**Visit note: ball screw linear module for press-fit machines**

The customer builds machines that press bearings into gearbox housings. It wants a ball screw linear module, ready to bolt in, and fits its own motor and switches. It expects 800 a year. This order has a stroke of 505 mm; other strokes will follow in small lots.

**Work**
- Payload 300 kg, axis horizontal, at least 0.4 m/s.
- Thrust 15 kN either way, acting up to 100 mm above the load plate's underside, over the last 20 mm of a stroke. One million such strokes.
- With the axis parked, a ram presses down on the middle of the plate with 17.9 kN.
- Stops return to within 0.01 mm.
- The motor gives at most 30 Nm and 3,000 rpm. A programming error may run the axis into its end at full speed.

**What it must fit**
- Bed seat 200 mm wide. Some beds are bolted from below, with M6 in two rows 178 mm apart; others can only be clamped from the sides.
- Load plate underside 100 mm above the bed. It is fixed at four places, 175 mm apart along the stroke and 130 mm across, each with two M8 60 mm apart along the stroke and an 8 mm pin between them.
- Motor flange: 65 mm pilot, four M8 on an 80 mm circle. Shaft 16 mm, with a 5 mm key, standing out 45 mm.
- Overall length up to 1,150 mm, shaft included.
- Mass up to 40 kg, for two people to lift.

**Surroundings**
Aluminium chips and oil mist fall on the axis; there are no water jets. Greasing must work from either side with nothing taken off. Worn seals must be changed on the machine.

**Price and our shop**
The customer will pay about €2,600, which leaves us roughly €1,500 works cost. We machine aluminium. We can't grind hardened steel, and we have two fitters for this line, with no time to align bearings by dial gauge.

---

## What 15 kN above the plate does

The pads are at 100 mm and the screw at 56 mm. Thrust 100 mm above the pads therefore has a lever of 144 mm: 15,000 × 0.144 = 2,160 Nm of pitch. Over runner blocks 175 mm apart, two at each end, that is 2,160 / 0.175 / 2 = 6.2 kN a block. The payload adds 300 × 9.81 / 4 = 0.7 kN, so the worst block sees 6.9 kN. The parked ram with the payload gives only 17.9 / 4 + 0.7 = 5.2 kN a block.

## Choices that set the layout

| Choice | Taken | Alternative | Why it loses |
|---|---|---|---|
| Base | Aluminium extrusion, about 12 kg with its cover | Steel plate 200 × 880 × 20 | 27.6 kg; with the other 23 kg it passes 40 kg, and has no walls yet |
| Screw lead | 10 mm | 5 mm | 0.4 m/s needs 4,800 rpm; the motor has 3,000 |
| | | 20 mm | 15 kN needs 53 Nm; the motor has 30 |
| Blocks per rail | Two | One | 1,080 Nm on one 58 mm block puts over 18 kN on its ends |
| Top | Fixed cover, two 18 mm slots | Bellows over an open top | Chips lodge in the folds, and the folded stacks use up length |
| Carriage | Two of 120 mm, linked | One of 295 mm | About 0.7 kg more metal between the pads, where the load plate already bridges |

The rails lie 130 mm apart, right under the pads. Each pad is a 15 mm rib that rises through its slot, so load goes straight down into a runner block. The screw runs between the rails.

Length adds up from the stroke: 505 + 295 of carriage + 2 × 10 overrun + 2 × 30 buffer = 880 mm of frame. Blocks of 40 and 47, a 14 mm cap and the 45 mm shaft make 1,026 mm.

## Screw, motor and fixed bearing

| | Needed | Available |
|---|---|---|
| Torque at 15 kN, 90% efficiency | 15,000 × 0.01 / (2π × 0.9) = 26.5 Nm, plus about 1.2 idle | 30 Nm |
| Speed at 0.4 m/s | 2,400 rpm | motor 3,000; screw's first critical speed about 4,300 (27.8 mm core, 884 mm between shoulders) |
| Buckling | 15 kN | π²EI/L² = 78 kN |
| Fixed bearing, 2 turns × 1 million strokes | 2 million turns | (26/15)³ = 5.2 million turns |

The screw is a bought 32 × 10, rolled to grade 7, because a ground one would strain the price. Its nut has no play, which repeatability needs.

All thrust goes into one two-row angular contact bearing, 20 × 52 × 28, in the drive block. A threaded ring M56 × 1.5 clamps its outer ring against a shoulder 12 mm thick. The same ring clamps the ball nut in its carriage, so one part serves twice.

At the other end two 6204 bearings slide in a plain bore. A screw 30 K warmer than the frame grows 884 × 11.5×10⁻⁶ × 30 = 0.3 mm, which has to go somewhere.

## Bearings in line without a dial gauge

The nut and the bearings at both ends must share a line, and the fitters can't set it. So machining sets it. Two 5 mm dowels, 190 mm apart, place each end block on the frame. One sits in a round hole; the other sits in a slot 6 mm long, which takes up the error in their distance. The frame's dowel holes are located from the milled rail seats.

One rail lies against a milled shoulder 3 mm high. The other has 0.5 mm of side room and is tightened beside the carriages as they run along it.

Each rail is screwed to a tapped steel bar in a slot below it, so no frame length needs its own 30 tapped holes. The rail also lies over the strip's return channel. Toward the middle of the frame, the seat stands on a wall 6 mm thick at its narrowest, and its load acts 8.7 mm to the side of that wall's middle. Even alone, that wall sees 3,450 N × 8.7 mm / (60 × 6² / 6) = 83 MPa; the notch at the channel's 0.5 mm corners must still be added. A wall of 3.4 mm would save about 0.4 kg of frame, but alone it would see 3,450 N × 7 mm / (60 × 3.4² / 6) = 209 MPa, too much for 6063-T6. The rail, screwed across both halves of the seat, relieves the wall by an amount that must be tested, and a million strokes can't hang on that. Between the channel and the hollow in the frame's floor there is 7 mm.

## Keeping chips out of two slots

A strip 25 × 1 mm closes each slot. It starts at a clamp on one carriage, turns over two 20 mm rollers in each end block, returns under the rail and ends on the other carriage. In its 27 mm grooves it still laps the slot edge by 2.5 mm when pushed fully aside. The rollers sit in a deflector whose curved back leads a new strip round them.

## Pieces and how they are made

| Piece (per module) | Material | Process and what it asks |
|---|---|---|
| Frame, cover (1 each) | 6063-T6 | Extruded; slots and screw ports come from the die, seats, base, foot edges and ends are milled |
| Nut and idle carriage (1 each) | 6061-T6 | One extrusion for both, then milled |
| Drive, floating block (1 each) | 6061-T6 | Milled from plate; bearing seat and dowel holes located from each other |
| Bearing cap (1) | 6061-T6 | Turned |
| Link bar (2) | 6061-T6 | Sawn from flat bar, reamed |
| Strip clamp (4) | 6061-T6 | Milled |
| Clamp plate (4) | Stainless 304 | Laser-cut, tapped |
| Deflector (4) | Acetal | Moulded; 3,200 a year carry a tool; 1° draft |
| Roller (8) | Acetal | Turned from rod |
| Nut bar (2) | C45 | Sawn, tapped |
| Threaded ring (2) | C45 | Turned, drilled |

Rails, runner blocks, screw and bearings are bought, since we can't grind; strips and buffers are bought too.

## Running into the end

At 0.5 m/s the 306 kg that slide carry 38 J and the turning screw about 29 J, plus what the motor's rotor holds. Two polyurethane buffers on each block should take about 70 J in 10 mm, which leaves next to nothing for the rotor. Buffers that take more are needed, worked out from the customer's rotor and from how long its drive keeps pushing; if they are longer, so are frame and screw, for which 1,150 − 1,026 = 124 mm is left. They are not in the model below yet, and hold up its release. A stalled motor pushes 30 × 2π × 0.9 / 0.01 = 17 kN.

With no load plate on, the link bars carry that thrust to the idle carriage, 8.5 kN each. An M4 screw can't, so a hardened 8 mm bush round each screw does: 8,500 / (8 × 5.4) = 197 MPa on the bar.

## Bed, switches and grease

T-slots 178 mm apart take M6 nuts, and a groove in each side takes clamps. The end blocks leave both open. There are no cables or hoses: magnets in the nut carriage trip the customer's switches in an outer side slot. Four nipples, two a side, face 16 mm holes in the walls when the carriage stands 21.5 mm past mid-stroke. Either side feeds every block and the nut.

## Assembly and service

1. Nut bars, rails and dowels go into the frame; the reference rail is tightened.
2. Carriages go on with their blocks, are linked, and align the second rail.
3. Screw and nut go in, then the strips, pushed through while both ends are open.
4. Drive block, fixed bearing, cover, floating block, floating bearings and cap follow.
5. The strips are clamped and drawn snug.

A worn strip draws its successor in behind it, spliced end to end, so the blocks stay on.

## Check against the brief

| Target | Verdict |
|---|---|
| Stroke 505 mm | Met, with 10 mm overrun at each end |
| Width 200, plate at 100 mm | Met; clamps and screw heads stay below the pads |
| Length 1,150 mm | Met as modelled, 1,026; to be checked again once the buffers are chosen |
| Mass 40 kg | Met, 35 |
| Bed, plate and motor interfaces | Met in size: M6 slots 178 mm apart, side grooves; pads 175 × 130 mm apart, M8 at 60 mm, 8 mm pins; 65 mm pilot, four M8 on 80 mm, 16 mm shaft with 5 mm key, 45 mm out. How many nuts or clamps hold 15 kN is to be worked out |
| 300 kg; 17.9 kN ram | Met for the guides, 5.2 kN a block against a dynamic rating of 28.6 and a higher static one; the frame's wall under each rail is to be tested |
| 15 kN at 30 Nm | To be tested; about 28 Nm by calculation, which rests on 90% efficiency and 1.2 Nm idle |
| 0.4 m/s | Met for motor and critical speed, 2,400 rpm against 3,000 and 4,300; the nut's speed limit is to be checked, bearing warmth to be tested |
| One million strokes | Met for the guides, (28.6/6.9)³ × 100 = 7,100 km for 1,010; to be tested for nut, bearing shoulder and the frame's wall under each rail; the fixed bearing's calculated life is 5.2 million turns for the 2 million needed, but preload and idle travel must be added, and the nut's life worked out |
| 0.01 mm return | Not met while the screw warms: 600 × 11.5×10⁻⁶ × 30 = 0.2 mm at the far stop; needs a linear scale or a temperature correction, then a test |
| End impact | Not met by calculation, and to be tested once the buffers are mended; at full speed the sliding mass and the screw nearly use up the buffers' 70 J, and the motor's rotor comes on top |
| Chips and oil mist | Not met as modelled, and to be tested once mended; the strips are gap seals, 1.5 mm stays open beside the ribs, and the four 16 mm grease holes have no covers; self-closing ones, and lips beside the ribs, must be added |
| Greasing from either side | Met for access, with the carriage at its greasing position; how evenly the grease spreads is to be tested |
| Seals changed on the machine | To be tested |
| Other strokes | Not shown; critical speed is to be worked out for each |
| 800 a year, two fitters | Not shown; assembly is to be timed |
| €1,500 works cost | Still to be costed; the rolled screw, extrusions, moulded deflector and shared ring serve it |

Trade-offs, three still open:
- The dowels may leave a bearing up to about 0.1 mm off the nut's axis. At the drive end only 49 mm of screw lies between them, so the side load must be worked out and the tolerances tightened to suit.
- A grade 7 screw may err by 0.05 mm in 300 mm, so absolute positions need a correction table.
- The link bushes should start to tilt near 10 kN, not far above 8.5; if the new buffers push harder, larger bushes that sit deeper are needed.
- The bearing shoulder's root sees an estimated 80 MPa at 15 kN, without the ring's 17 kN clamping; fatigue under both decides whether it must be thicker.
- The screw can be back-driven, so upright use needs a brake.

design.py (build123d, millimetres) builds the pieces and their assembly, and ends with product, the parts list, where each made piece names the folder of its shop programs. Its other words: bodies: what moves as one, the first standing still; joins: how the copies of a body hold; joints: a tree, each at 0 in the pose drawn; flexible: thin and springy; stops: copies that meet at the end of a range; couples: gears, screws, belts and cables; order: each copy with the way it comes from, and how far; show: about six seconds of the product at work; carries: the load of its use; yearly: how many are made in a year; spec: the ratings, loads, sizes and flows of such a product; tools: tool points with their payload; unit: two parts of one bought reducer or screw; tolerances: datums, sizes and fits that matter, by piece. Part 1 of 2:

FILE: design.py
"""Ball screw linear module, size 200, stroke 505: a bare axis with the long (double) carriage.

x runs along the frame from its middle, with the drive end at -x. Heights are from the frame's base.
"""
import math

from build123d import *


# Module
WIDTH, TOP, LENGTH = 200, 98, 880
SIDE, END = WIDTH / 2, LENGTH / 2
STROKE = 505
OVERRUN = 10  # beyond each end of the stroke, up to the buffers
POSITION = -231.5  # middle of the double carriage, from mid-stroke
AXIS_Z = 56  # ball screw
TRACK_Y = 65  # rails, ribs, slots and strips
SLOT_W = 18
SLOT_IN, SLOT_OUT = TRACK_Y - SLOT_W / 2, TRACK_Y + SLOT_W / 2
LEAD_IN = 0.5  # mouths of bores
DIE_R = 0.5  # corners of the extrusions
EDGE_BREAK = 0.4  # cut edges that a hand meets
BREAK_RUN_OUT, BREAK_GAP = 5, 0.3  # at the end of a groove, that bevel runs out short of the corners and starts clear of the flank

# ISO metric threads: pitch, tap drill, clearance hole
PITCH = {4: 0.7, 5: 0.8, 6: 1.0, 8: 1.25}
CORE = {4: 3.3, 5: 4.2, 6: 5.0, 8: 6.8}
CLEAR = {4: 4.5, 5: 5.5, 6: 6.6, 8: 9.0}

# Frame
WALL_Y, LOW_WALL_Y, LOW_WALL_Z = 92, 91, 43  # inside of the side walls, which are thicker at the dowels
CLAMP_GROOVE_Z, CLAMP_GROOVE_Y = (20, 29), 89
DUCT_GROOVE_Z, DUCT_GROOVE_Y = (44, 46.5), 97
SWITCH_SLOT_Z, SWITCH_SLOT_Y, SWITCH_LIP, SWITCH_FLOOR_Z = (81.5, 86.5), 94.5, 2.5, 78.5
MARK_Z, MARK_DEPTH = 91.5, 0.8  # vee line along the wall
EDGE = 1.2  # chamfers along frame and cover
BASE_SLOT_Y, BASE_NECK, BASE_ROOM, BASE_LIP, BASE_DEPTH = 89, 8.2, 15, 5, 12.5  # for nuts DIN 508 M6 x 8, which slide in past the end blocks
NECK_FLARE_D, ROOM_FLARE_D, FLARE_H = 10, 24, 6  # arcs that break the upright edges at both ends of those slots, and lead the nuts in
FLOOR_Z, FLOOR_WALL, PLINTH_Y = 18, 3.5, 46  # hollow floor between the rails, whose plinths keep a wall of 6 beside the strips' return channels
SEAT_Z, SHOULDER_Z, LEDGE_Z, SEAT_OUT = 33, 36, 37, 77.5  # rail seats
RAIL_PLAY = 0.5  # room to align the second rail
NUT_NECK, NUT_ROOM, NUT_SLOT_Z = 7, 12.8, (22.5, 29.5)  # for the nut bars
LIP_Z, PORT_Z = 90, 85.5  # undersides of the top lip and of its screw port
GREASE_X, GREASE_Z, GREASE_HOLE, GREASE_HOLE_DEPTH = 102, 78, 16, 18  # the same in the far wall
CORNER_SCREWS = [(92.5, 91.5), (56.5, 9)]
CORNER_THREAD = 26
DOWEL_AT, DOWEL_ACCESS = (95, 39), 6.5
DOWEL_D, DOWEL_L = 5, 24  # m6, tight in the frame and H7 in the block, whose bearing they centre on the nut's axis
DOWEL_ZONE, SEAT_ZONE = 0.09, 0.03  # position tolerances of the frame's dowel holes, and of the seats of nut and bearings
DOWEL_LAND, DOWEL_LEAD_IN, DOWEL_SLOT_L = 8, 0.3, 6  # in a block, the far dowel has a round hole and the near one a slot of its width, which takes up the error in their distance
PRESS, SLIP, REAM_STOCK = 0.03, 0.01, 0.2  # reamed holes under and over a pin's size, and the drill before them

# Sealing strips and their way
STRIP_W, STRIP_T, STRIP_Z = 25, 1, 93.5  # z of the upper run's underside
LOOP_H = 2 * (STRIP_Z - AXIS_Z)  # inside of the loop
GUIDE_W, GUIDE_Z = 27, (92.7, 95.3)  # grooves in frame and cover
RETURN_Z = (17, 20)  # channel under each rail
MOUTH_D, MOUTH_RUN, MOUTH_DEPTH = 25, 18, 2.5  # vee across each end of that channel, which leads the strip in
ROLLER_D, ROLLER_L, ROLLER_PLAY, ROLLER_Z = 20, 26.5, 0.15, 11  # two in each deflector; z from the block's joint face
ROLLER_Y = (LOOP_H - ROLLER_D) / 2
AXLE_D, AXLE_L = 5, 32
DEFLECTOR_W, DEFLECTOR_H, DEFLECTOR_WALL, DRAFT = 33, 79.6, 2.5, 1
DEFLECTOR_FILLET, EAR_FILLET = 1.3, 0.5  # inside, where back and lips meet the cheeks, and at the roots of the ears
CHEEK_Y, CHEEK_LEAN = 37, 5  # the ends of the cheeks lean in from under the lips, and the mould shuts along them
GUIDE_GAP, GUIDE_LIP_Z = 2, 17.2  # the deflector's back leads the strip's end round the rollers, and stands clear of it in use
EAR_PITCH, EAR_W, EAR_T = 43, 12, 3
EAR_SPAN = 53  # over the flats on their tips, which leave room for the gate's vestige

# Cover
COVER_T, COVER_PORT_R, COVER_SLIT, COVER_EDGE_W = 3, 5, 2, 8
COVER_SCREW = (39, 91.5)
COVER_THREAD = 18

# End blocks
DRIVE_T, FLOATING_T = 40, 47
DRIVE_FAR, FLOATING_FAR = -1, 1  # the side of each block on which the reference rail lies
BLOCK_BASE_Z, BLOCK_BASE_Y, BLOCK_EDGE = 1, 65, 0.6
BLOCK_WAIST_Y, BLOCK_WAIST_Z = 88, (15.5, 33)  # leaves the frame's grooves and base slots open
NOTCH_R, NOTCH_DEPTH = 8.5, 8
COVER_SINK_D, COVER_SINK = 10, 5
PLUG_AT, PLUG_HEAD, PLUG_SINK_D = (72.5, 55), 12, 13
PLUG_D, PLUG_L, PLUG_HEAD_T = 10, 7, 1.5  # closes the hole through which a deflector is pushed out
BARB, BARB_L = 0.2, 1.5  # by which the rings of plugs and rail caps stand over their holes
POCKET_W, POCKET_H, POCKET_DEPTH, POCKET_R = 33.4, 80, 27, 4.5  # for a deflector
EAR_PLAY, EAR_THREAD = 0.4, 9
BUFFER_AT, BUFFER_D, BUFFER_STUD, BUFFER_THREAD = (42.5, 73), 20, 18, 20  # two take 70 J or 15 kN in 10 mm; the strip clamps stay 6 clear
BOSS_D, BOSS_H, ABUT_D, ABUT_T = 68, 15, 43, 12  # fixed bearing's shoulder
UNDERCUT_R, UNDERCUT_DEPTH, UNDERCUT_L = 2, 1.5, 5  # rounds that shoulder's root
PILOT_D, PILOT_DEPTH, MOTOR_PCD, MOTOR_THREAD = 65, 3, 80, 16  # motor face: pilot H7 and 4 x M8
SET_SINK = 12  # clearance before the set screws' threads
CAP_D, CAP_H, CAP_R = 53, 14, 2
CAP_SPIGOT, CAP_PLAY, CAP_BORE, CAP_FLOOR = 8, 0.1, 38, 3
SEAL_BORE, SEAL_CORD, SEAL_ROOT, SEAL_GROOVE_W = 43, 2, 43.8, 2.65  # O-ring that seals and holds the cap, squeezed 20%

# Ball screw 32 x 10 and its bearings
SCREW_D, LEAD, TRACK_R, COLLAR_D, COLLAR_L = 31.9, 10, 2.05, 27, 3
NUT_D, NUT_L, WIPER_D, WIPER_SINK = 50, 77, 39, 1.5  # cylindrical nut
SEAT_D = 20  # both bearing seats, ground to j5
FIXED_D, FIXED_W = 52, 28  # ZKLN 2052
FLOAT_D, FLOAT_W, FLOAT_Z = 47, 14, 7  # 6204-2RS, from the block's joint face
LOCKNUT_D, LOCKNUT_W, LOCK_THREAD = 32, 10, 13  # M20 x 1
JOURNAL_D, JOURNAL_OUT = 16, 45  # 16 h7
CLIP_D, CLIP_T, CLIP_OUT, SHAFT_TAIL = 19, 1.2, 25, 5  # DIN 471 20 x 1.2
KEY_W, NUT_KEY_L, NUT_KEY_X, NUT_KEY_TOP, KEYWAY_TOP, JOURNAL_KEY_L = 5, 20, 15, 26.8, 27, 28  # DIN 6885 A
RING_D, RING_PITCH, RING_W, RING_BORE, RELIEF_D = 56, 1.5, 12, 36, 56.4
RING_NOSE_D, RING_NOSE, RING_RECESS_D, RING_RECESS = 49.5, 3, 42, 1  # the nose bears on the bearing's outer ring only
RING_PCD, RING_HOLES, RING_HOLE, RING_HOLE_DEPTH = 45, 6, 5, 6  # for a six-pin socket
DAMPER_D, DAMPER_L, DAMPER_SQUEEZE = 4.5, 8, 1  # rubber plugs that keep the floating bearings' outer rings from creeping
FIXED_Z = ABUT_T - BOSS_H  # fixed bearing, from the block's joint face
RING_Z = FIXED_Z + FIXED_W
RING_SET_Z = RING_Z + LOCKNUT_W / 2  # until the ring goes in, a key reaches the locknut's locking screws through this hole
DAMPER_Z = [FLOAT_Z + FLOAT_W / 2, FLOAT_Z + 1.5 * FLOAT_W]

RAIL_W, RAIL_H, RAIL_L, RAIL_PITCH, RAIL_HOLES, RAIL_HOLE_D, RAIL_SINK = 23, 24.3, 870, 60, 15, 7, 9
NUT_BAR_W, NUT_BAR_H = 12, 6  # one under each rail, of its length and tapped to its holes
RUNNER_W, RUNNER_H, RUNNER_L, RUNNER_LIFT, RUNNER_HOLES, RUNNER_THREAD, RETURN_L = 48, 36, 58, 6, 35, 9, 14
RETURN_SCREW, RETURN_SCREW_L, RETURN_SINK, RETURN_THREAD = (17.5, 14), 16, 3.5, 8  # M3
FEED_X, FEED_D = (RUNNER_L + RETURN_L) / 2, 2  # a block's grease port, on top of its outer cap; the nut's is as wide, so they share a dose
FEED_SEAL_BORE, FEED_SEAL_CORD, FEED_SEAL_H, FEED_SEAT_D, FEED_COLLAR_D, FEED_COLLAR_GAP = 4, 1.5, 1.2, 7.4, 10, 0.2  # O-ring, squeezed 20%
CAP_DUCT_Y, CAP_DUCT_Z = 13.5, (12, 29)  # from that port to the ball tracks
M6_SINK_D = 11
RAIL_X = [(i - (RAIL_HOLES - 1) / 2) * RAIL_PITCH for i in range(RAIL_HOLES)]

# Carriages
CARRIAGE_PITCH, PAD_L, PAD_Z, RIB_W = 175, 79.5, 100, 15
PAD_SCREW_X, PIN_D = 30, 8  # M8 and 8 H7 for the load
PAD_THREAD, PIN_DEPTH = 15, 10
CARRIAGE_L, DECK_Y, DECK_TOP, HUMP_Z, BELLY_R, PASSAGE_D = 120, 89, 83.5, 89, 33, 35
CARRIAGE_END = (CARRIAGE_PITCH + CARRIAGE_L) / 2  # from the middle of the double carriage
BUFFER_L = END - CARRIAGE_END - STROKE / 2 - OVERRUN
DECK_Z, STOP_Y, STOP_H = SEAT_Z + RUNNER_H, TRACK_Y - RUNNER_W / 2, 6  # seats of the runner blocks
RUNNER_PLAY, RUNNER_SINK = 0.5, 6.5  # only the far block lies on a stop face; the near one has this room
STEP_SCREW_X = 48  # a clamp lies on a step at a pad's outer end, and a link bar at its inner end
STEP_Z, STEP_THREAD, LINK_Z = 89.5, 8.2, 85.5
NIPPLE_D, NIPPLE_PRESS, NIPPLE_L, NIPPLE_HEAD, NIPPLE_SINK_D, NIPPLE_SINK = 6.35, 0.08, 5.5, 8, 8.2, 2  # DIN 3405, drive-in
NUT_NIPPLE_X = -FEED_X
IDLE_NIPPLE_X = NUT_NIPPLE_X + 2 * GREASE_X - CARRIAGE_PITCH  # all four nipples face the holes in the walls at once
CHANNEL_D, NUT_CHANNEL_Y, GREASE_GROOVE_W = 6.25, 18.5, 4
BRANCH_Z, BRANCH_L, BRANCH_THREAD = 74.5, CARRIAGE_L / 2 - IDLE_NIPPLE_X, 8  # from the idle carriage's cross channel to its feeds
MAGNET_X, MAGNET_D, MAGNET_T, MAGNET_PLAY = 40, 8, 3, 0.2
NUT_X = RING_W - CARRIAGE_L / 2  # the nut's outer face
NUT_RING_SET_X = (NUT_X - RING_NOSE - CARRIAGE_L / 2) / 2
LINK_L, LINK_H = CARRIAGE_PITCH - PAD_L - 0.5, 12
LINK_HOLES = CARRIAGE_PITCH - 2 * STEP_SCREW_X
BUSH_D, BUSH_L, BUSH_ROOM = 8, 16, 0.5  # DIN 179 round each link screw: sets the carriages' pitch and takes the thrust
BUSH_SEAT = 10  # its depth in the carriage, which keeps it upright
CLAMP_L, CLAMP_H, CLAMP_R, CLAMP_HOLES, CLAMP_HOLE_X = 32, 5.5, 2, 20, 7
CLAMP_PLATE_T = STRIP_Z - STEP_Z
CLAMP_HEEL, CLAMP_BITE = 16, 0.2
CLAMP_TAKE_UP = 2  # slot in clamp and plate, along which they draw the strip snug
M4_SINK_D, M4_SINK = 8, 2.4
CLAMP_X = STEP_SCREW_X - CLAMP_HOLE_X  # from its carriage's middle

# Lengths of the screws
RAIL_SCREW_L, RUNNER_SCREW_L, CORNER_SCREW_L, COVER_SCREW_L, LINK_SCREW_L, CLAMP_SCREW_L = 25, 16, 55, 50, 30, 14
EAR_SCREW_L, STRIP_SCREW_L, RING_SET_L, DAMPER_SET_L, KEY_SET_L, NUT_RING_SET_L, BRANCH_SET_L = 10, 8, 10, 10, 6, 5, 6

DOWN = (Align.CENTER, Align.CENTER, Align.MAX)
UP = (Align.CENTER, Align.CENTER, Align.MIN)
SIGNS = (-1, 1)


def mirrored(half):
    """A whole outline from its right half, which runs from the bottom to the top."""
    return [*half, *[(-u, v) for u, v in reversed(half)]]


def both_sides(*points):
    return [(s * u, v) for u, v in points for s in SIGNS]


def four_on_circle(d):
    reach = d / 2 * math.cos(math.radians(45))
    return [(x * reach, y * reach) for x, y in ((1, 1), (-1, 1), (-1, -1), (1, -1))]


def hole(d, depth):
    """A hole down from each current location."""
    Cylinder(d / 2, depth, align=DOWN, mode=Mode.SUBTRACT)


def lead_in(d, size=LEAD_IN):
    Cone(d / 2, d / 2 + size, size, align=DOWN, mode=Mode.SUBTRACT)


def drill_point(d):
    Cone(0, d / 2, 0.18 * d, align=DOWN, mode=Mode.SUBTRACT)


def drill_depth(size, thread):
    return round(thread + 3 * PITCH[size], 1)


def tapped(size, thread):
    hole(size, thread)
    hole(CORE[size], drill_depth(size, thread))


def reamed(size, fit, depth):
    """A blind hole for a pin of that size, with its lead-in and the drill's end below it."""
    hole(size + fit, depth)
    hole(size - REAM_STOCK, depth + 0.5)
    lead_in(size, 0.3)


def hexagon_socket(across, depth, top):
    with BuildSketch(Plane.XY.offset(top)) as socket:
        RegularPolygon(across / 2, 6, major_radius=False)
    extrude(socket.sketch, amount=-depth, mode=Mode.SUBTRACT)


# ---------------------------------------------------------------- frame and cover

def frame_section(stock=0.0):
    """The extrusion; stock is what the die leaves on the base, the feet's sides, and the rail seats and shoulders.

    The die bevels the feet's edges so far that they are still broken once the stock is off.
    """
    neck, room, seat, bevel = BASE_NECK / 2, BASE_ROOM / 2, SEAT_Z + stock, EDGE_BREAK + stock
    shoulder = TRACK_Y - RAIL_W / 2
    half = [
        (BASE_SLOT_Y - neck - bevel, -stock), (BASE_SLOT_Y - neck, EDGE_BREAK),
        (BASE_SLOT_Y - neck, BASE_LIP), (BASE_SLOT_Y - room, BASE_LIP), (BASE_SLOT_Y - room, BASE_DEPTH),
        (BASE_SLOT_Y + room, BASE_DEPTH), (BASE_SLOT_Y + room, BASE_LIP), (BASE_SLOT_Y + neck, BASE_LIP),
        (BASE_SLOT_Y + neck, EDGE_BREAK), (BASE_SLOT_Y + neck + bevel, -stock),
        (SIDE - bevel, -stock), (SIDE + stock, bevel), (SIDE + stock, CLAMP_GROOVE_Z[0] - bevel),
        (SIDE - EDGE_BREAK, CLAMP_GROOVE_Z[0]), (CLAMP_GROOVE_Y, CLAMP_GROOVE_Z[0]), (CLAMP_GROOVE_Y, CLAMP_GROOVE_Z[1]), (SIDE, CLAMP_GROOVE_Z[1]),
        (SIDE, DUCT_GROOVE_Z[0]), (DUCT_GROOVE_Y, DUCT_GROOVE_Z[0]), (DUCT_GROOVE_Y, DUCT_GROOVE_Z[1]), (SIDE, DUCT_GROOVE_Z[1]),
        (SIDE, SWITCH_SLOT_Z[0]), (SIDE - SWITCH_LIP, SWITCH_SLOT_Z[0]), (SIDE - SWITCH_LIP, SWITCH_FLOOR_Z), (SWITCH_SLOT_Y, SWITCH_FLOOR_Z),
        (SWITCH_SLOT_Y, SWITCH_SLOT_Z[1] - 2), (SWITCH_SLOT_Y + 2, SWITCH_SLOT_Z[1]), (SIDE, SWITCH_SLOT_Z[1]),
        (SIDE, MARK_Z - MARK_DEPTH), (SIDE - MARK_DEPTH, MARK_Z), (SIDE, MARK_Z + MARK_DEPTH),
        (SIDE, TOP - EDGE), (SIDE - EDGE, TOP), (SLOT_OUT + EDGE, TOP), (SLOT_OUT, TOP - EDGE),
        (SLOT_OUT, GUIDE_Z[1]), (TRACK_Y + GUIDE_W / 2, GUIDE_Z[1]), (TRACK_Y + GUIDE_W / 2, GUIDE_Z[0]), (SLOT_OUT, GUIDE_Z[0]),
        (SLOT_OUT, LIP_Z), (WALL_Y - 2 - (LIP_Z - PORT_Z), LIP_Z), (WALL_Y - 2, PORT_Z), (WALL_Y, PORT_Z),
        (WALL_Y, LOW_WALL_Z + 2), (LOW_WALL_Y, LOW_WALL_Z), (LOW_WALL_Y, LEDGE_Z),
        (SEAT_OUT + 5, LEDGE_Z), (SEAT_OUT + 1, SEAT_Z - 1), (SEAT_OUT - 1, SEAT_Z - 1), (SEAT_OUT - 1, seat),
        (TRACK_Y + NUT_NECK / 2, seat), (TRACK_Y + NUT_NECK / 2, NUT_SLOT_Z[1]), (TRACK_Y + NUT_ROOM / 2, NUT_SLOT_Z[1]),
        (TRACK_Y + NUT_ROOM / 2, NUT_SLOT_Z[0]), (TRACK_Y - NUT_ROOM / 2, NUT_SLOT_Z[0]), (TRACK_Y - NUT_ROOM / 2, NUT_SLOT_Z[1]),
        (TRACK_Y - NUT_NECK / 2, NUT_SLOT_Z[1]), (TRACK_Y - NUT_NECK / 2, seat),
        (shoulder + stock, seat), (shoulder + stock, SHOULDER_Z), (PLINTH_Y, SHOULDER_Z), (PLINTH_Y, FLOOR_Z + 4), (PLINTH_Y - 4, FLOOR_Z),
    ]
    chamber_w = PLINTH_Y - FLOOR_WALL / 2
    with BuildSketch() as section:
        Polygon(*mirrored(half), align=None)
        corners = section.vertices().filter_by(lambda v: v.Y > (CLAMP_GROOVE_Z[0] + 1 if abs(v.X) > SIDE - 1 else 1))
        fillet(corners.filter_by(lambda v: abs(v.Y - seat) > 0.01), DIE_R)
        with Locations(*both_sides((FLOOR_WALL / 2 + chamber_w / 2, FLOOR_Z / 2))):
            RectangleRounded(chamber_w, FLOOR_Z - 2 * FLOOR_WALL, 3, mode=Mode.SUBTRACT)
        with Locations(*both_sides((TRACK_Y, sum(RETURN_Z) / 2))):
            RectangleRounded(GUIDE_W, RETURN_Z[1] - RETURN_Z[0], DIE_R, mode=Mode.SUBTRACT)
        with Locations(*both_sides(*CORNER_SCREWS)):
            Circle(CORE[8] / 2, mode=Mode.SUBTRACT)
    return section.sketch


def end_faces(*points):
    """Planes on both ends of a profile at these (y, z) and their mirror images, looking outward."""
    return [Plane((s * END, y, z), z_dir=(s, 0, 0)) for s in SIGNS for y, z in both_sides(*points)]


MOUTHS = [(x * (END + MOUTH_D / 2 - MOUTH_DEPTH), y * TRACK_Y) for x in SIGNS for y in SIGNS]
BREAK_X = END + MOUTH_D / 2 - EDGE_BREAK - BREAK_GAP
# Flanks of the clamping grooves and base slots that lie open at the frame's ends: height, the way up or down into the metal, and the stretch in y that is broken
OPEN_FLANKS = [*[(z, way, CLAMP_GROOVE_Y + BREAK_RUN_OUT, SIDE) for z, way in zip(CLAMP_GROOVE_Z, SIGNS)],
               (BASE_DEPTH, 1, *[BASE_SLOT_Y + s * (BASE_ROOM / 2 - BREAK_RUN_OUT) for s in SIGNS])]
NECK_FLARE_X, ROOM_FLARE_X = (END - EDGE_BREAK + math.sqrt(d * d - w * w) / 2 for d, w in ((NECK_FLARE_D, BASE_NECK), (ROOM_FLARE_D, BASE_ROOM)))
ROOM_FLARE_Z = (BASE_LIP + BASE_DEPTH - FLARE_H) / 2


def make_frame():
    with BuildPart() as frame:
        Box(LENGTH, WIDTH, TOP, align=UP)
        chamfer(frame.faces().filter_by(Axis.X).edges(), EDGE_BREAK)
        extrude(Plane.YZ * frame_section(), amount=END, both=True, mode=Mode.INTERSECT)
        with Locations((0, -(TRACK_Y - RAIL_W / 2), SEAT_Z)):
            Box(LENGTH, 2 * RAIL_PLAY, SHOULDER_Z - SEAT_Z, align=UP, mode=Mode.SUBTRACT)
        with Locations(*end_faces(*CORNER_SCREWS)):
            hole(8, CORNER_THREAD)
        with Locations(*end_faces(DOWEL_AT)):
            reamed(DOWEL_D, -PRESS, DOWEL_L / 2)
        with BuildSketch(Plane.XY.offset(sum(RETURN_Z) / 2)):
            with Locations(*MOUTHS):
                SlotCenterToCenter(MOUTH_RUN, MOUTH_D, rotation=90)
        extrude(amount=MOUTH_DEPTH + 1, both=True, taper=45, mode=Mode.SUBTRACT)
        for z, way, inner, outer in OPEN_FLANKS:
            with BuildSketch(Plane.XY.offset(z - way * BREAK_GAP)):
                with GridLocations(2 * BREAK_X, inner + outer, 2, 2):
                    SlotCenterToCenter(outer - inner, MOUTH_D, rotation=90)
            extrude(amount=way * (EDGE_BREAK + 1), taper=45, mode=Mode.SUBTRACT)
        for d, x, z in ((NECK_FLARE_D, NECK_FLARE_X, 0), (ROOM_FLARE_D, ROOM_FLARE_X, ROOM_FLARE_Z)):
            with Locations((0, 0, z)), GridLocations(2 * x, 2 * BASE_SLOT_Y, 2, 2):
                Cylinder(d / 2, FLARE_H, align=UP, mode=Mode.SUBTRACT)
        with Locations(*[Plane((x * GREASE_X, s * SIDE, GREASE_Z), z_dir=(0, s, 0)) for x in SIGNS for s in SIGNS]):
            hole(GREASE_HOLE, GREASE_HOLE_DEPTH)
            lead_in(GREASE_HOLE, EDGE_BREAK)
    return frame.part


def cover_section():
    under, groove, (port_y, port_z) = TOP - COVER_T, TRACK_Y - GUIDE_W / 2, COVER_SCREW
    half = [
        (port_y - COVER_PORT_R, under), (port_y - COVER_PORT_R, port_z - COVER_PORT_R + 2), (port_y - COVER_PORT_R + 2, port_z - COVER_PORT_R),
        (port_y + COVER_PORT_R - 2, port_z - COVER_PORT_R), (port_y + COVER_PORT_R, port_z - COVER_PORT_R + 2), (port_y + COVER_PORT_R, under),
        (SLOT_IN - COVER_EDGE_W, under), (SLOT_IN - COVER_EDGE_W, LIP_Z), (SLOT_IN, LIP_Z),
        (SLOT_IN, GUIDE_Z[0]), (groove, GUIDE_Z[0]), (groove, GUIDE_Z[1]), (SLOT_IN, GUIDE_Z[1]),
        (SLOT_IN, TOP - EDGE), (SLOT_IN - EDGE, TOP),
    ]
    with BuildSketch() as section:
        Polygon(*mirrored(half), align=None)
        fillet(section.vertices(), DIE_R)
        with Locations(*both_sides(COVER_SCREW)):
            Circle(CORE[5] / 2, mode=Mode.SUBTRACT)
            Rectangle(COVER_SLIT, COVER_PORT_R, align=(Align.CENTER, Align.MAX), mode=Mode.SUBTRACT)
    return section.sketch


def make_cover():
    with BuildPart() as cover:
        extrude(Plane.YZ * cover_section(), amount=END, both=True)
        with Locations(*end_faces(COVER_SCREW)):
            hole(5, COVER_THREAD)
    return cover.part


def make_nut_bar():
    with BuildPart() as bar:
        Box(RAIL_L, NUT_BAR_W, NUT_BAR_H, align=DOWN)
        with Locations(*[(x, 0) for x in RAIL_X]):
            hole(6, NUT_BAR_H)
    return bar.part


# ---------------------------------------------------------------- end blocks
# x across, y up, z outward from the face that lies on the frame's end.

BLOCK_HULL = mirrored([(BLOCK_BASE_Y, BLOCK_BASE_Z), (BLOCK_WAIST_Y, BLOCK_WAIST_Z[0]), (SIDE, BLOCK_WAIST_Z[1]), (SIDE, TOP)])
EAR_HOLES = both_sides((TRACK_Y - EAR_PITCH / 2, AXIS_Z), (TRACK_Y + EAR_PITCH / 2, AXIS_Z))


def joint_face(points, z=0):
    return [Plane((x, y, z), x_dir=(1, 0, 0), z_dir=(0, 0, -1)) for x, y in points]


def underside(z):
    return Plane((0, BLOCK_BASE_Z, z), z_dir=(0, -1, 0))


def end_block(thick, far):
    """What both blocks share: outline, screw holes, and the pockets in which the strips turn. far: the way along x to the reference rail."""
    with BuildPart() as block:
        with BuildSketch():
            Polygon(*BLOCK_HULL, align=None)
        extrude(amount=thick)
        chamfer(block.faces().sort_by(Axis.Z)[-1].edges(), BLOCK_EDGE)
        with Locations(*both_sides((BLOCK_WAIST_Y + SIDE / 2, BLOCK_WAIST_Z[1]))):
            Box(SIDE, TOP, thick, align=(Align.CENTER, Align.MAX, Align.MIN), mode=Mode.SUBTRACT)
        with BuildSketch(Plane.XY.offset(thick)):
            for (x, y), rise in zip(CORNER_SCREWS, (1, -1)):
                with Locations(*both_sides((x + SIDE / 4 - NOTCH_R, y + rise * (SIDE / 4 - NOTCH_R)))):
                    RectangleRounded(SIDE / 2, SIDE / 2, NOTCH_R)
        extrude(amount=-NOTCH_DEPTH, mode=Mode.SUBTRACT)
        with BuildSketch():
            with Locations(*both_sides((TRACK_Y, AXIS_Z))):
                RectangleRounded(POCKET_W, POCKET_H, POCKET_R)
        extrude(amount=POCKET_DEPTH, mode=Mode.SUBTRACT)
        with BuildSketch():
            with Locations(*both_sides((TRACK_Y, AXIS_Z))):
                SlotCenterToCenter(EAR_PITCH, EAR_W + EAR_PLAY)
        extrude(amount=EAR_T, mode=Mode.SUBTRACT)
        with Locations(*joint_face(EAR_HOLES, EAR_T)):
            tapped(4, EAR_THREAD)
        with Locations(*joint_face(both_sides(BUFFER_AT))):
            tapped(6, BUFFER_THREAD)
        with Locations(*joint_face([(far * DOWEL_AT[0], DOWEL_AT[1])])):
            hole(DOWEL_D + SLIP, DOWEL_LAND)
            lead_in(DOWEL_D, DOWEL_LEAD_IN)
        for wider, depth, taper in ((0, DOWEL_LAND, 0), (2 * DOWEL_LEAD_IN, DOWEL_LEAD_IN, 45)):
            with BuildSketch(Plane((-far * DOWEL_AT[0], DOWEL_AT[1], 0))):
                SlotOverall(DOWEL_SLOT_L + wider, DOWEL_D + SLIP + wider)
            extrude(amount=depth, taper=taper, mode=Mode.SUBTRACT)
        with Locations((0, 0, thick)):
            with Locations(*both_sides(*CORNER_SCREWS)):
                hole(CLEAR[8], thick)
            with Locations(*both_sides(COVER_SCREW)):
                hole(CLEAR[5], thick)
                hole(COVER_SINK_D, COVER_SINK)
            with Locations(*both_sides(DOWEL_AT)):
                hole(DOWEL_ACCESS, thick - DOWEL_LAND)
            with Locations(*both_sides(PLUG_AT)):
                hole(PLUG_D, thick - POCKET_DEPTH)
                hole(PLUG_SINK_D, PLUG_HEAD_T)
    return block.part


def make_drive_block():
    with BuildPart() as block:
        add(end_block(DRIVE_T, DRIVE_FAR))
        with Locations((0, AXIS_Z, 0)):
            Cylinder(BOSS_D / 2, BOSS_H, align=DOWN)
        with Locations((0, AXIS_Z, DRIVE_T)):
            hole(ABUT_D, DRIVE_T + BOSS_H)
            hole(FIXED_D, DRIVE_T - FIXED_Z)
            hole(RING_D, DRIVE_T - RING_Z)
            hole(PILOT_D, PILOT_DEPTH)
            lead_in(PILOT_D)
            with Locations(*four_on_circle(MOTOR_PCD)):
                tapped(8, MOTOR_THREAD)
        seat, root = FIXED_D / 2, FIXED_D / 2 + UNDERCUT_DEPTH
        with BuildSketch(Plane.XZ.offset(-AXIS_Z)) as undercut:
            with Locations((0, FIXED_Z)):
                Polygon((0, 0), (root, 0), (root, UNDERCUT_L), (seat, UNDERCUT_L + UNDERCUT_DEPTH), (0, UNDERCUT_L + UNDERCUT_DEPTH), align=None)
            fillet(undercut.vertices().group_by(Axis.X)[-1].sort_by(Axis.Y)[0], UNDERCUT_R)
        revolve(axis=Axis((0, AXIS_Z, 0), (0, 0, 1)), mode=Mode.SUBTRACT)
        with Locations((0, AXIS_Z, RING_Z + RING_NOSE)):
            hole(RELIEF_D, RING_NOSE)
        with Locations((0, AXIS_Z, RING_Z)):
            lead_in(FIXED_D)
        with Locations(underside(RING_SET_Z)):
            hole(5, AXIS_Z - BLOCK_BASE_Z)
            hole(CLEAR[5], SET_SINK)
    return block.part


DAMPER_Y = AXIS_Z - FLOAT_D / 2 - DAMPER_L + DAMPER_SQUEEZE  # the set screw's tip
DAMPER_THREAD = DAMPER_Y - BLOCK_BASE_Z + 2


def make_floating_block():
    with BuildPart() as block:
        add(end_block(FLOATING_T, FLOATING_FAR))
        with Locations((0, AXIS_Z, FLOATING_T)):
            hole(FLOAT_D, FLOATING_T)
            lead_in(FLOAT_D)
        with Locations(*joint_face([(0, AXIS_Z)])):
            lead_in(FLOAT_D)
        with Locations(*[underside(z) for z in DAMPER_Z]):
            hole(CORE[6], AXIS_Z - BLOCK_BASE_Z)
            hole(6, DAMPER_THREAD)
            hole(CLEAR[6], SET_SINK)
    return block.part


def make_bearing_cap():
    spigot = (FLOAT_D - CAP_PLAY) / 2
    with BuildPart() as cap:
        Cylinder(CAP_D / 2, CAP_H, align=UP)
        fillet(cap.edges().sort_by(Axis.Z)[-1], CAP_R)
        Cylinder(spigot, CAP_SPIGOT, align=DOWN)
        chamfer(cap.edges().sort_by(Axis.Z)[0], LEAD_IN)
        with BuildSketch(Plane.XY.offset(-CAP_SPIGOT / 2)):
            Circle(CAP_D / 2)
            Circle(SEAL_ROOT / 2, mode=Mode.SUBTRACT)
        extrude(amount=SEAL_GROOVE_W / 2, both=True, mode=Mode.SUBTRACT)
        with Locations(*joint_face([(0, 0)], -CAP_SPIGOT)):
            hole(CAP_BORE, CAP_SPIGOT + CAP_H - CAP_FLOOR)
    return cap.part


def make_threaded_ring():
    """Clamps the fixed bearing's outer ring, and the ball nut; the nose is at z = 0."""
    with BuildPart() as ring:
        with Locations((0, 0, RING_NOSE)):
            Cylinder(RING_D / 2, RING_W - RING_NOSE, align=UP)
        chamfer(ring.edges().filter_by(GeomType.CIRCLE), 1)
        Cylinder(RING_NOSE_D / 2, RING_NOSE, align=UP)
        with Locations((0, 0, RING_W)):
            hole(RING_BORE, RING_W)
            with PolarLocations(RING_PCD / 2, RING_HOLES):
                hole(RING_HOLE, RING_HOLE_DEPTH)
        Cylinder(RING_RECESS_D / 2, RING_RECESS, align=UP, mode=Mode.SUBTRACT)
    return ring.part


def deflector_hood(wall):
    """The hood round both rollers, or the room inside it."""
    radius = ROLLER_D / 2 + STRIP_T + GUIDE_GAP + DEFLECTOR_WALL - wall
    with BuildPart() as hood:
        with BuildSketch(Plane.YZ):
            RectangleRounded(2 * (ROLLER_Y + radius), 2 * (ROLLER_Z + radius), radius)
        extrude(amount=DEFLECTOR_W / 2 + 1, both=True)
        with BuildSketch():
            Rectangle(DEFLECTOR_W - 2 * wall, 2 * DEFLECTOR_H)
        extrude(amount=POCKET_DEPTH, taper=DRAFT, mode=Mode.INTERSECT)
        cheeks = hood.faces().sort_by(Axis.X)
        fillet([e for cheek in (cheeks[0], cheeks[-1]) for e in cheek.edges() if e.center().Z > 1], DEFLECTOR_FILLET + DEFLECTOR_WALL - wall)
        with BuildSketch():
            RectangleRounded(DEFLECTOR_W, DEFLECTOR_H, POCKET_R)
        extrude(amount=POCKET_DEPTH, taper=DRAFT, mode=Mode.INTERSECT)
    return hood.part


def deflector_mouths(reach):
    """What is left open under both lips for the strip, out to reach."""
    foot = CHEEK_Y - GUIDE_LIP_Z * math.tan(math.radians(CHEEK_LEAN))
    with BuildPart() as mouths:
        with BuildSketch(Plane.YZ) as mouth:
            Polygon((foot, 0), (reach, 0), (reach, GUIDE_LIP_Z), (CHEEK_Y, GUIDE_LIP_Z), align=None)
            fillet(mouth.vertices().group_by(Axis.Y)[-1].sort_by(Axis.X)[0], DEFLECTOR_FILLET)
            mirror(about=Plane.YZ)
        extrude(amount=reach, both=True)
    return mouths.part


AXLES = [Plane((0, s * ROLLER_Y, ROLLER_Z), z_dir=(1, 0, 0)) for s in SIGNS]


def deflector_moulding():
    with BuildPart() as moulding:
        add(deflector_hood(0))
        with BuildSketch():
            SlotCenterToCenter(EAR_PITCH, EAR_W)
            Rectangle(EAR_SPAN, 2 * EAR_W, mode=Mode.INTERSECT)
        extrude(amount=EAR_T)
        roots = moulding.edges().filter_by(lambda e: 1 < e.center().Z < EAR_T + 0.01 and abs(abs(e.center().X) - DEFLECTOR_W / 2) < 0.1 and abs(e.center().Y) < EAR_W)
        fillet(roots, EAR_FILLET)
        add(deflector_hood(DEFLECTOR_WALL), mode=Mode.SUBTRACT)
        add(deflector_mouths(DEFLECTOR_H), mode=Mode.SUBTRACT)
        with Locations(*both_sides((EAR_PITCH / 2, 0))):
            Hole(CLEAR[4] / 2, EAR_T)
    return moulding.part


def make_deflector():
    """Carries the two rollers over which a strip turns back."""
    with BuildPart() as deflector:
        add(deflector_moulding())
        with Locations(*AXLES):
            Cylinder((AXLE_D - PRESS) / 2, DEFLECTOR_W, mode=Mode.SUBTRACT)
    return deflector.part


def make_roller():
    with BuildPart() as roller:
        Cylinder(ROLLER_D / 2, ROLLER_L)
        chamfer(roller.edges().filter_by(GeomType.CIRCLE), LEAD_IN)
        Hole((AXLE_D + ROLLER_PLAY) / 2)
        with Locations(Plane.XY.offset(ROLLER_L / 2)):
            lead_in(AXLE_D + ROLLER_PLAY)
    return roller.part


# ---------------------------------------------------------------- carriages

RUNNER_SCREWS = [(x * RUNNER_HOLES / 2, s * TRACK_Y + y * RUNNER_HOLES / 2) for s in SIGNS for x in SIGNS for y in SIGNS]


def carriage_section(stock=0.0):
    """The extrusion of both carriages; stock is what the die leaves on the block seats and all round the ribs."""
    flat, rib = 14, RIB_W / 2 + stock
    half = [
        (flat, AXIS_Z - BELLY_R), (BELLY_R, AXIS_Z - flat), (BELLY_R, DECK_Z - STOP_H - (STOP_Y - BELLY_R)),
        (STOP_Y + stock, DECK_Z - STOP_H + stock), (STOP_Y + stock, DECK_Z - stock), (DECK_Y, DECK_Z - stock), (DECK_Y, DECK_TOP),
        (TRACK_Y + rib, DECK_TOP), (TRACK_Y + rib, PAD_Z + stock), (TRACK_Y - rib, PAD_Z + stock), (TRACK_Y - rib, DECK_TOP),
        (2 * flat, DECK_TOP), (flat, HUMP_Z),
    ]
    with BuildSketch() as section:
        Polygon(*mirrored(half), align=None)
        fillet(section.vertices().filter_by(lambda v: abs(v.X) < STOP_Y - 1 or (abs(v.X) > DECK_Y - 1 and v.Y > DECK_Z + 1)), 2 * DIE_R)
        with Locations((0, AXIS_Z)):
            Circle(PASSAGE_D / 2, mode=Mode.SUBTRACT)
    return section.sketch


def carriage_sides(x, y=DECK_Y):
    return [Plane((x, s * y, GREASE_Z), z_dir=(0, s, 0)) for s in SIGNS]


def on_ribs(xs, z):
    return [(x, s * TRACK_Y, z) for s in SIGNS for x in xs]


def carriage(out, nipple_x, channel_y):
    """What both carriages share. out: the way along x of the end with the strip clamps; the cross channels end at channel_y."""
    with BuildPart() as body:
        extrude(Plane.YZ * carriage_section(), amount=CARRIAGE_L / 2, both=True)
        with Locations((0, -STOP_Y, DECK_Z)):
            Box(CARRIAGE_L, 2 * RUNNER_PLAY, 2 * STOP_H, align=DOWN, mode=Mode.SUBTRACT)
        with Locations(*on_ribs([out * (PAD_L + CARRIAGE_L) / 2], STEP_Z), *on_ribs([-out * (PAD_L + CARRIAGE_L) / 2], LINK_Z)):
            Box(CARRIAGE_L, SLOT_W, PAD_Z - LINK_Z, align=UP, mode=Mode.SUBTRACT)
        with Locations(*on_ribs((-PAD_SCREW_X, PAD_SCREW_X), PAD_Z)):
            tapped(8, PAD_THREAD)
        with Locations(*on_ribs([0], PAD_Z)):
            hole(PIN_D, PIN_DEPTH)
            hole(PIN_D - REAM_STOCK, PIN_DEPTH + 1)
            lead_in(PIN_D)
        with Locations(*on_ribs([out * STEP_SCREW_X], STEP_Z)):
            tapped(4, STEP_THREAD)
        with Locations(*on_ribs([-out * STEP_SCREW_X], LINK_Z)):
            reamed(BUSH_D, -PRESS, BUSH_SEAT)
            hole(4, LINK_Z - DECK_Z)
        with Locations(*[(x, y, DECK_TOP) for x, y in RUNNER_SCREWS]):
            hole(CLEAR[6], DECK_TOP - DECK_Z)
            hole(M6_SINK_D, RUNNER_SINK)
        with Locations(*carriage_sides(nipple_x)):
            hole(NIPPLE_SINK_D, NIPPLE_SINK)
            hole(NIPPLE_D, NIPPLE_SINK + NIPPLE_L + 1)
            hole(CHANNEL_D, DECK_Y - channel_y)
        with Locations(*on_ribs([out * FEED_X], BRANCH_Z + 2)):
            hole(FEED_D, BRANCH_Z + 2 - DECK_Z)
    return body.part


BRANCHES = [Plane((CARRIAGE_L / 2, s * TRACK_Y, BRANCH_Z), z_dir=(1, 0, 0)) for s in SIGNS]


def make_idle_carriage():
    """Its cross channel runs right through, above the screw, so that either nipple feeds both blocks."""
    with BuildPart() as body:
        add(carriage(1, IDLE_NIPPLE_X, 0))
        with Locations(*BRANCHES):
            hole(CORE[6], BRANCH_L)
            hole(6, BRANCH_THREAD)
            with Locations((0, 0, -BRANCH_L)):
                drill_point(CORE[6])
    return body.part


def make_nut_carriage():
    def along_screw(x):
        return Plane((x, 0, AXIS_Z), z_dir=(-1, 0, 0))

    with BuildPart() as body:
        add(carriage(-1, NUT_NIPPLE_X, NUT_CHANNEL_Y))
        with Locations(*carriage_sides(NUT_NIPPLE_X, NUT_CHANNEL_Y)):
            drill_point(CHANNEL_D)
        with Locations(along_screw(-CARRIAGE_L / 2)):
            hole(NUT_D, RING_W + NUT_L)
            hole(RING_D, RING_W)
        with Locations(along_screw(NUT_X - RING_NOSE)):
            hole(RELIEF_D, RING_NOSE)
        with Locations(along_screw(NUT_X)):
            lead_in(NUT_D)
        with Locations(along_screw(NUT_NIPPLE_X - GREASE_GROOVE_W / 2)):
            hole(RELIEF_D, GREASE_GROOVE_W)
        with Locations((0, 0, AXIS_Z)):
            Box(CARRIAGE_L, KEY_W, KEYWAY_TOP, align=UP, mode=Mode.SUBTRACT)
        with Locations((NUT_KEY_X, 0, HUMP_Z), (NUT_RING_SET_X, 0, HUMP_Z)):
            hole(4, HUMP_Z - AXIS_Z)
        with Locations(*carriage_sides(MAGNET_X)):
            hole(MAGNET_D + MAGNET_PLAY, MAGNET_T + MAGNET_PLAY)
    return body.part


def make_link_bar():
    with BuildPart() as bar:
        Box(LINK_L, RIB_W, LINK_H, align=UP)
        with Locations(*[(s * LINK_HOLES / 2, 0, LINK_H) for s in SIGNS]):
            hole(CLEAR[4], LINK_H)
            hole(M4_SINK_D, M4_SINK)
        with Locations(*joint_face(both_sides((LINK_HOLES / 2, 0)))):
            reamed(BUSH_D, SLIP, BUSH_L - BUSH_SEAT + BUSH_ROOM)
    return bar.part


CLAMP_SCREWS = [CLAMP_HOLE_X, CLAMP_HOLE_X + CLAMP_HOLES]


def clamp_outline():
    with BuildSketch() as outline:
        RectangleRounded(CLAMP_L, RIB_W, CLAMP_R, align=(Align.MIN, Align.CENTER))
    return outline.sketch


def take_up_slot(width, top, depth):
    with BuildSketch(Plane((CLAMP_SCREWS[0], 0, top))) as slot:
        SlotCenterToCenter(CLAMP_TAKE_UP, width)
    extrude(slot.sketch, amount=-depth, mode=Mode.SUBTRACT)


def make_strip_clamp():
    """Its heel stands on the clamp plate; its toe squeezes the strip's end."""
    with BuildPart() as clamp:
        extrude(clamp_outline(), amount=CLAMP_H)
        with Locations((CLAMP_HEEL, 0, 0)):
            Box(CLAMP_L, RIB_W, STRIP_T - CLAMP_BITE, align=(Align.MIN, Align.CENTER, Align.MIN), mode=Mode.SUBTRACT)
        take_up_slot(CLEAR[4], CLAMP_H, CLAMP_H)
        take_up_slot(M4_SINK_D, CLAMP_H, M4_SINK)
        with Locations((CLAMP_SCREWS[1], 0, CLAMP_H)):
            hole(CLEAR[4], CLAMP_H)
            hole(M4_SINK_D, M4_SINK)
    return clamp.part


def make_clamp_plate():
    with BuildPart() as plate:
        extrude(clamp_outline(), amount=CLAMP_PLATE_T)
        take_up_slot(CLEAR[4], CLAMP_PLATE_T, CLAMP_PLATE_T)
        with Locations((CLAMP_SCREWS[1], 0, CLAMP_PLATE_T)):
            hole(4, CLAMP_PLATE_T)
    return plate.part


# ---------------------------------------------------------------- bought parts

STRIP_END = CARRIAGE_PITCH / 2 + CLAMP_X + CLAMP_HEEL + 1  # from the middle of the double carriage


def make_sealing_strip():
    """An open loop round four rollers, with a punched end under each clamp."""
    length = LENGTH + 2 * ROLLER_Z + ROLLER_D
    with BuildPart() as strip:
        with BuildSketch(Plane.XZ):
            with Locations((0, AXIS_Z)):
                RectangleRounded(length + 2 * STRIP_T, LOOP_H + 2 * STRIP_T, ROLLER_D / 2 + STRIP_T)
                RectangleRounded(length, LOOP_H, ROLLER_D / 2, mode=Mode.SUBTRACT)
            with Locations((POSITION, STRIP_Z)):
                Rectangle(2 * STRIP_END, 4 * STRIP_T, mode=Mode.SUBTRACT)
        extrude(amount=STRIP_W / 2, both=True)
        with Locations(*[(POSITION + s * (CARRIAGE_PITCH / 2 + CLAMP_X + CLAMP_SCREWS[1]), 0, STRIP_Z + STRIP_T) for s in SIGNS]):
            hole(CLEAR[4], STRIP_T)
    return strip.part


def rail_section(play=0.0):
    side = RAIL_W / 2
    half = [(side, 0), (side, 6), (side - 4, 10), (side - 4, 13.5), (side, 17.5), (side, RAIL_H - 3), (side - 3, RAIL_H)]
    with BuildSketch(Plane.YZ) as section:
        Polygon(*mirrored(half), align=None)
        if play:
            offset(amount=play, kind=Kind.INTERSECTION)
    return section.sketch


def make_rail():
    with BuildPart() as rail:
        extrude(rail_section(), amount=RAIL_L / 2, both=True)
        chamfer(rail.faces().filter_by(Axis.X).edges(), LEAD_IN)
        with Locations(*[(x, 0, RAIL_H) for x in RAIL_X]):
            hole(RAIL_HOLE_D, RAIL_H)
            hole(M6_SINK_D, RAIL_SINK)
    return rail.part


def barb(d):
    """A ring down from each current location, which grips a hole of diameter d."""
    Cone(d / 2 - 0.1, d / 2 + BARB, BARB_L, align=DOWN)


def make_rail_cap():
    with BuildPart() as cap:
        Cylinder(M6_SINK_D / 2 - 0.1, 2.5, align=DOWN)
        with Locations((0, 0, -0.5)):
            barb(M6_SINK_D)
    return cap.part


def make_runner_block():
    with BuildPart() as block:
        with Locations((0, 0, RUNNER_H)):
            Box(RUNNER_L, RUNNER_W, RUNNER_H - RUNNER_LIFT, align=DOWN)
        extrude(rail_section(0.03), amount=RUNNER_L, both=True, mode=Mode.SUBTRACT)
        with Locations((0, 0, RUNNER_H)):
            with GridLocations(RUNNER_HOLES, RUNNER_HOLES, 2, 2):
                hole(6, RUNNER_THREAD)
        with Locations(*[Plane((s * RUNNER_L / 2, y, z), z_dir=(s, 0, 0)) for s in SIGNS for y, z in both_sides(RETURN_SCREW)]):
            hole(3, RETURN_THREAD)
    return block.part


def make_return_cap():
    with BuildPart() as cap:
        with Locations((RETURN_L / 2, 0, RUNNER_H - 1)):
            Box(RETURN_L, RUNNER_W - 1, RUNNER_H - RUNNER_LIFT - 1, align=DOWN)
        fillet(cap.edges().filter_by(Axis.Z).group_by(Axis.X)[-1], 2)
        extrude(rail_section(0.2), amount=RETURN_L, both=True, mode=Mode.SUBTRACT)
        with Locations(Plane.YZ.offset(RETURN_L)):
            with Locations(*both_sides(RETURN_SCREW)):
                hole(3.4, RETURN_L)
                hole(6, RETURN_SINK)
    return cap.part


def make_feed_cap():
    """A return cap with its top port opened: grease runs from the O-ring's seat to the tracks on both flanks."""
    low, high = CAP_DUCT_Z
    with BuildPart() as cap:
        add(make_return_cap())
        with Locations((RETURN_L / 2, 0, RUNNER_H - FEED_COLLAR_GAP)):
            Cylinder(FEED_COLLAR_D / 2, FEED_SEAL_H, align=DOWN)
        with Locations((RETURN_L / 2, 0, RUNNER_H)):
            hole(FEED_SEAT_D, FEED_SEAL_H)
            hole(FEED_D, RUNNER_H - high)
        with BuildSketch(Plane.YZ.offset(RETURN_L / 2)):
            with Locations((0, (low + high) / 2)):
                Rectangle(2 * CAP_DUCT_Y + FEED_D, high - low + FEED_D)
                Rectangle(2 * CAP_DUCT_Y - FEED_D, high - low - FEED_D, mode=Mode.SUBTRACT)
        extrude(amount=FEED_D / 2 + 0.1, both=True, mode=Mode.SUBTRACT)
    return cap.part


def make_feed_seal():
    with BuildPart() as seal:
        Torus((FEED_SEAL_BORE + FEED_SEAL_CORD) / 2, FEED_SEAL_CORD / 2)
    return seal.part


def key_pocket(length, z, x=0):
    with BuildSketch(Plane((x, 0, z))) as slot:
        SlotOverall(length, KEY_W)
    return slot.sketch


JOURNAL_END = -END - DRIVE_T - JOURNAL_OUT
JOURNAL_KEY_X, JOURNAL_KEY_Z = JOURNAL_END + 4 + JOURNAL_KEY_L / 2, JOURNAL_D / 2 - 3
FIXED_X, FLOAT_X = -END - FIXED_Z, END + FLOAT_Z  # the shaft's two shoulders
CLIP_X = FLOAT_X + 2 * FLOAT_W

def make_ball_screw():
    lock_end, tail = FIXED_X - FIXED_W - LOCK_THREAD, CLIP_X + SHAFT_TAIL
    steps = [(JOURNAL_END, lock_end, JOURNAL_D), (lock_end, FIXED_X, SEAT_D), (FIXED_X, FIXED_X + COLLAR_L, COLLAR_D),
             (FIXED_X + COLLAR_L, FLOAT_X - COLLAR_L, SCREW_D), (FLOAT_X - COLLAR_L, FLOAT_X, COLLAR_D), (FLOAT_X, CLIP_X, SEAT_D),
             (CLIP_X, CLIP_X + CLIP_T + 0.1, CLIP_D), (CLIP_X + CLIP_T + 0.1, tail, SEAT_D)]
    with BuildPart() as track:
        with BuildLine():
            Helix(LEAD, LEAD, SCREW_D / 2)
        with BuildSketch(Plane.XZ):
            with Locations((SCREW_D / 2, 0)):
                Circle(TRACK_R)
        sweep(is_frenet=True)
    with BuildPart() as screw:
        with BuildSketch():
            Polygon((tail, 0), (JOURNAL_END, 0), *[(x, d / 2) for a, b, d in steps for x in (a, b)], align=None)
        revolve(axis=Axis.X)
        ends = screw.edges().filter_by(GeomType.CIRCLE).sort_by(Axis.X)
        chamfer([ends[0], ends[-1]], 1)
        turns = range(round((FLOAT_X - FIXED_X) / LEAD) + 1)
        with Locations(*[Plane((FIXED_X + (i - 0.5) * LEAD, 0, 0), x_dir=(0, 0, 1), z_dir=(1, 0, 0)) for i in turns]):
            add(track.part, mode=Mode.SUBTRACT)
        extrude(key_pocket(JOURNAL_KEY_L, JOURNAL_KEY_Z, JOURNAL_KEY_X), amount=KEY_W, mode=Mode.SUBTRACT)
    return screw.part


def make_ball_nut():
    with BuildPart() as nut:
        with Locations(Plane.YZ.offset(NUT_X)):
            Cylinder(NUT_D / 2 - 0.01, NUT_L, align=UP)
            chamfer(nut.edges().filter_by(GeomType.CIRCLE), LEAD_IN)
            Cylinder(SCREW_D / 2 + 0.05, NUT_L, align=UP, mode=Mode.SUBTRACT)
        with Locations(Plane.YZ.offset(NUT_X), Plane.YZ.offset(NUT_X + NUT_L)):
            Cylinder(WIPER_D / 2, 2 * WIPER_SINK, mode=Mode.SUBTRACT)
        extrude(key_pocket(NUT_KEY_L, NUT_KEY_TOP - KEY_W, NUT_KEY_X), amount=KEY_W, mode=Mode.SUBTRACT)
        with Locations(Plane((NUT_NIPPLE_X, -NUT_D / 2, 0), z_dir=(0, -1, 0))):
            hole(FEED_D, NUT_D / 2)
    return nut.part


def make_key(length):
    with BuildPart() as key:
        extrude(key_pocket(length, 0), amount=KEY_W)
    return key.part


def make_ring(bore, outside, width):
    with BuildPart() as ring:
        Cylinder(outside / 2, width, align=UP)
        Cylinder(bore / 2, width, align=UP, mode=Mode.SUBTRACT)
        chamfer(ring.edges().filter_by(GeomType.CIRCLE), 0.3)
    return ring.part


# Bearings: the inner ring's land, the outer ring's land, outside, width, rows of balls
FIXED_BEARING, FLOAT_BEARING, BALL_D = (32, 41, FIXED_D, FIXED_W, 2), (28.6, 40, FLOAT_D, FLOAT_W, 1), 7


def ball_rows(inner, width, rows):
    return [(inner / 2 + BALL_D / 2 - 1.2, width * (i + 1) / (rows + 1)) for i in range(rows)]


def make_inner_ring(inner, land, outside, width, rows):
    with BuildPart() as ring:
        add(make_ring(SEAT_D, inner, width))
        for r, z in ball_rows(inner, width, rows):
            with Locations((0, 0, z)):
                Torus(r, BALL_D / 2 + 0.02, mode=Mode.SUBTRACT)
    return ring.part


def make_outer_ring(inner, land, outside, width, rows):
    """With its balls, and its seals, which lie back from the faces."""
    with BuildPart() as ring:
        add(make_ring(land, outside, width))
        with Locations((0, 0, width / 2)):
            Cylinder(land / 2 + 1, width - 1)
            Cylinder(inner / 2 + 0.03, width, mode=Mode.SUBTRACT)
        for r, z in ball_rows(inner, width, rows):
            with Locations((0, 0, z)):
                Torus(r, BALL_D / 2)
    return ring.part


def make_locknut():
    with BuildPart() as nut:
        add(make_ring(SEAT_D, LOCKNUT_D, LOCKNUT_W))
        with PolarLocations(LOCKNUT_D / 2, 4, 45):
            Box(4, 4, LOCKNUT_W, align=UP, mode=Mode.SUBTRACT)
        with Locations(*[Plane((0, s * LOCKNUT_D / 2, LOCKNUT_W / 2), z_dir=(0, s, 0)) for s in SIGNS]):
            hole(2.9, 3)  # sockets of its locking screws
    return nut.part


def make_circlip():
    with BuildPart() as clip:
        with BuildSketch():
            with Locations((0, -0.6)):
                Circle(CLIP_OUT / 2 - 1)
            with Locations(*both_sides((3, CLIP_D / 2 + 1.5))):
                Circle(2)
                Circle(1, mode=Mode.SUBTRACT)
            Circle(CLIP_D / 2, mode=Mode.SUBTRACT)
            Rectangle(2.4, CLIP_OUT, align=(Align.CENTER, Align.MIN), mode=Mode.SUBTRACT)
        extrude(amount=CLIP_T)
    return clip.part


def make_cap_seal():
    """Stretched onto its groove."""
    with BuildPart() as seal:
        Torus((SEAL_ROOT + FLOAT_D) / 4, SEAL_CORD / 2)
    return seal.part


def make_buffer():
    with BuildPart() as buffer:
        Cylinder(BUFFER_D / 2, BUFFER_L, align=UP)
        fillet(buffer.edges().sort_by(Axis.Z)[-1], 2)
        Cylinder(3, BUFFER_STUD, align=DOWN)
    return buffer.part


def make_plug():
    with BuildPart() as plug:
        Cylinder(PLUG_HEAD / 2, PLUG_HEAD_T, align=UP)
        Cylinder(PLUG_D / 2 - 0.1, PLUG_L, align=DOWN)
        chamfer(plug.edges().sort_by(Axis.Z)[0], LEAD_IN)
        with Locations((0, 0, -BARB_L), (0, 0, -2.5 * BARB_L)):
            barb(PLUG_D)
        hole(PLUG_D - 2, PLUG_L)
    return plug.part


def make_grease_nipple():
    shank, head = (NIPPLE_D + NIPPLE_PRESS) / 2, NIPPLE_HEAD / 2
    with BuildPart() as nipple:
        with BuildSketch(Plane.XZ):
            Polygon((1, -NIPPLE_L), (shank - 0.4, -NIPPLE_L), (shank, 1 - NIPPLE_L), (shank, 0), (head, 0), (head, 1.5), (2.8, 1.5), (1, -0.3), align=None)
        revolve(axis=Axis.Z)
    return nipple.part


def make_pin(d, length, edge):
    with BuildPart() as pin:
        Cylinder(d / 2, length, align=UP)
        chamfer(pin.edges().filter_by(GeomType.CIRCLE), edge)
    return pin.part


def make_cap_screw(d, length):
    """ISO 4762."""
    head, key = {3: (5.5, 2.5), 5: (8.5, 4), 6: (10, 5), 8: (13, 6)}[d]
    with BuildPart() as screw:
        Cylinder(head / 2, d, align=UP)
        chamfer(screw.edges().sort_by(Axis.Z)[-1], d / 10)
        Cylinder(d / 2, length, align=DOWN)
        chamfer(screw.edges().sort_by(Axis.Z)[0], 0.6)
        hexagon_socket(key, 0.55 * d, d)
    return screw.part


def make_button_screw(length):
    """ISO 7380 M4."""
    with BuildPart() as screw:
        with BuildSketch(Plane.XZ):
            with BuildLine():
                Polyline((1.6, 2.2), (0, 2.2), (0, -length), (1.5, -length), (2, 0.5 - length), (2, 0), (3.8, 0), (3.8, 0.35))
                RadiusArc((1.6, 2.2), (3.8, 0.35), 4.2)
            make_face()
        revolve(axis=Axis.Z)
        hexagon_socket(2.5, 1.3, 2.2)
    return screw.part


def make_set_screw(d, length):
    """ISO 4026."""
    with BuildPart() as screw:
        Cylinder(d / 2, length, align=DOWN)
        chamfer(screw.edges().sort_by(Axis.Z)[0], 0.6)
        hexagon_socket(d / 2, min(0.39 * length, d), 0)
    return screw.part


# ---------------------------------------------------------------- assembly

AT_FLOATING = Pos(END, 0, 0) * Plane.YZ.location
AT_DRIVE = Rot(0, 0, 180) * AT_FLOATING
ENDS = [(AT_DRIVE, DRIVE_T), (AT_FLOATING, FLOATING_T)]
NUT_CARRIAGE_X, IDLE_CARRIAGE_X = POSITION - CARRIAGE_PITCH / 2, POSITION + CARRIAGE_PITCH / 2
CARRIAGE_X = [NUT_CARRIAGE_X, IDLE_CARRIAGE_X]
TRACKS = [-TRACK_Y, TRACK_Y]
FLIP = Rot(180, 0, 0)
FROM_BELOW = Rot(90, 0, 0)  # in a block: a set screw's tip points up
RUNNERS = [Pos(x, y, SEAT_Z) for x in CARRIAGE_X for y in TRACKS]
OUTWARD = [Pos(x, y, 0) * Rot(0, 0, turn) for x, turn in zip(CARRIAGE_X, (180, 0)) for y in TRACKS]  # x toward a rib's clamp
FEED_CAPS, RETURN_CAPS = ([at * Rot(0, 0, turn) * Pos(RUNNER_L / 2, 0, SEAT_Z) for at in OUTWARD] for turn in (0, 180))
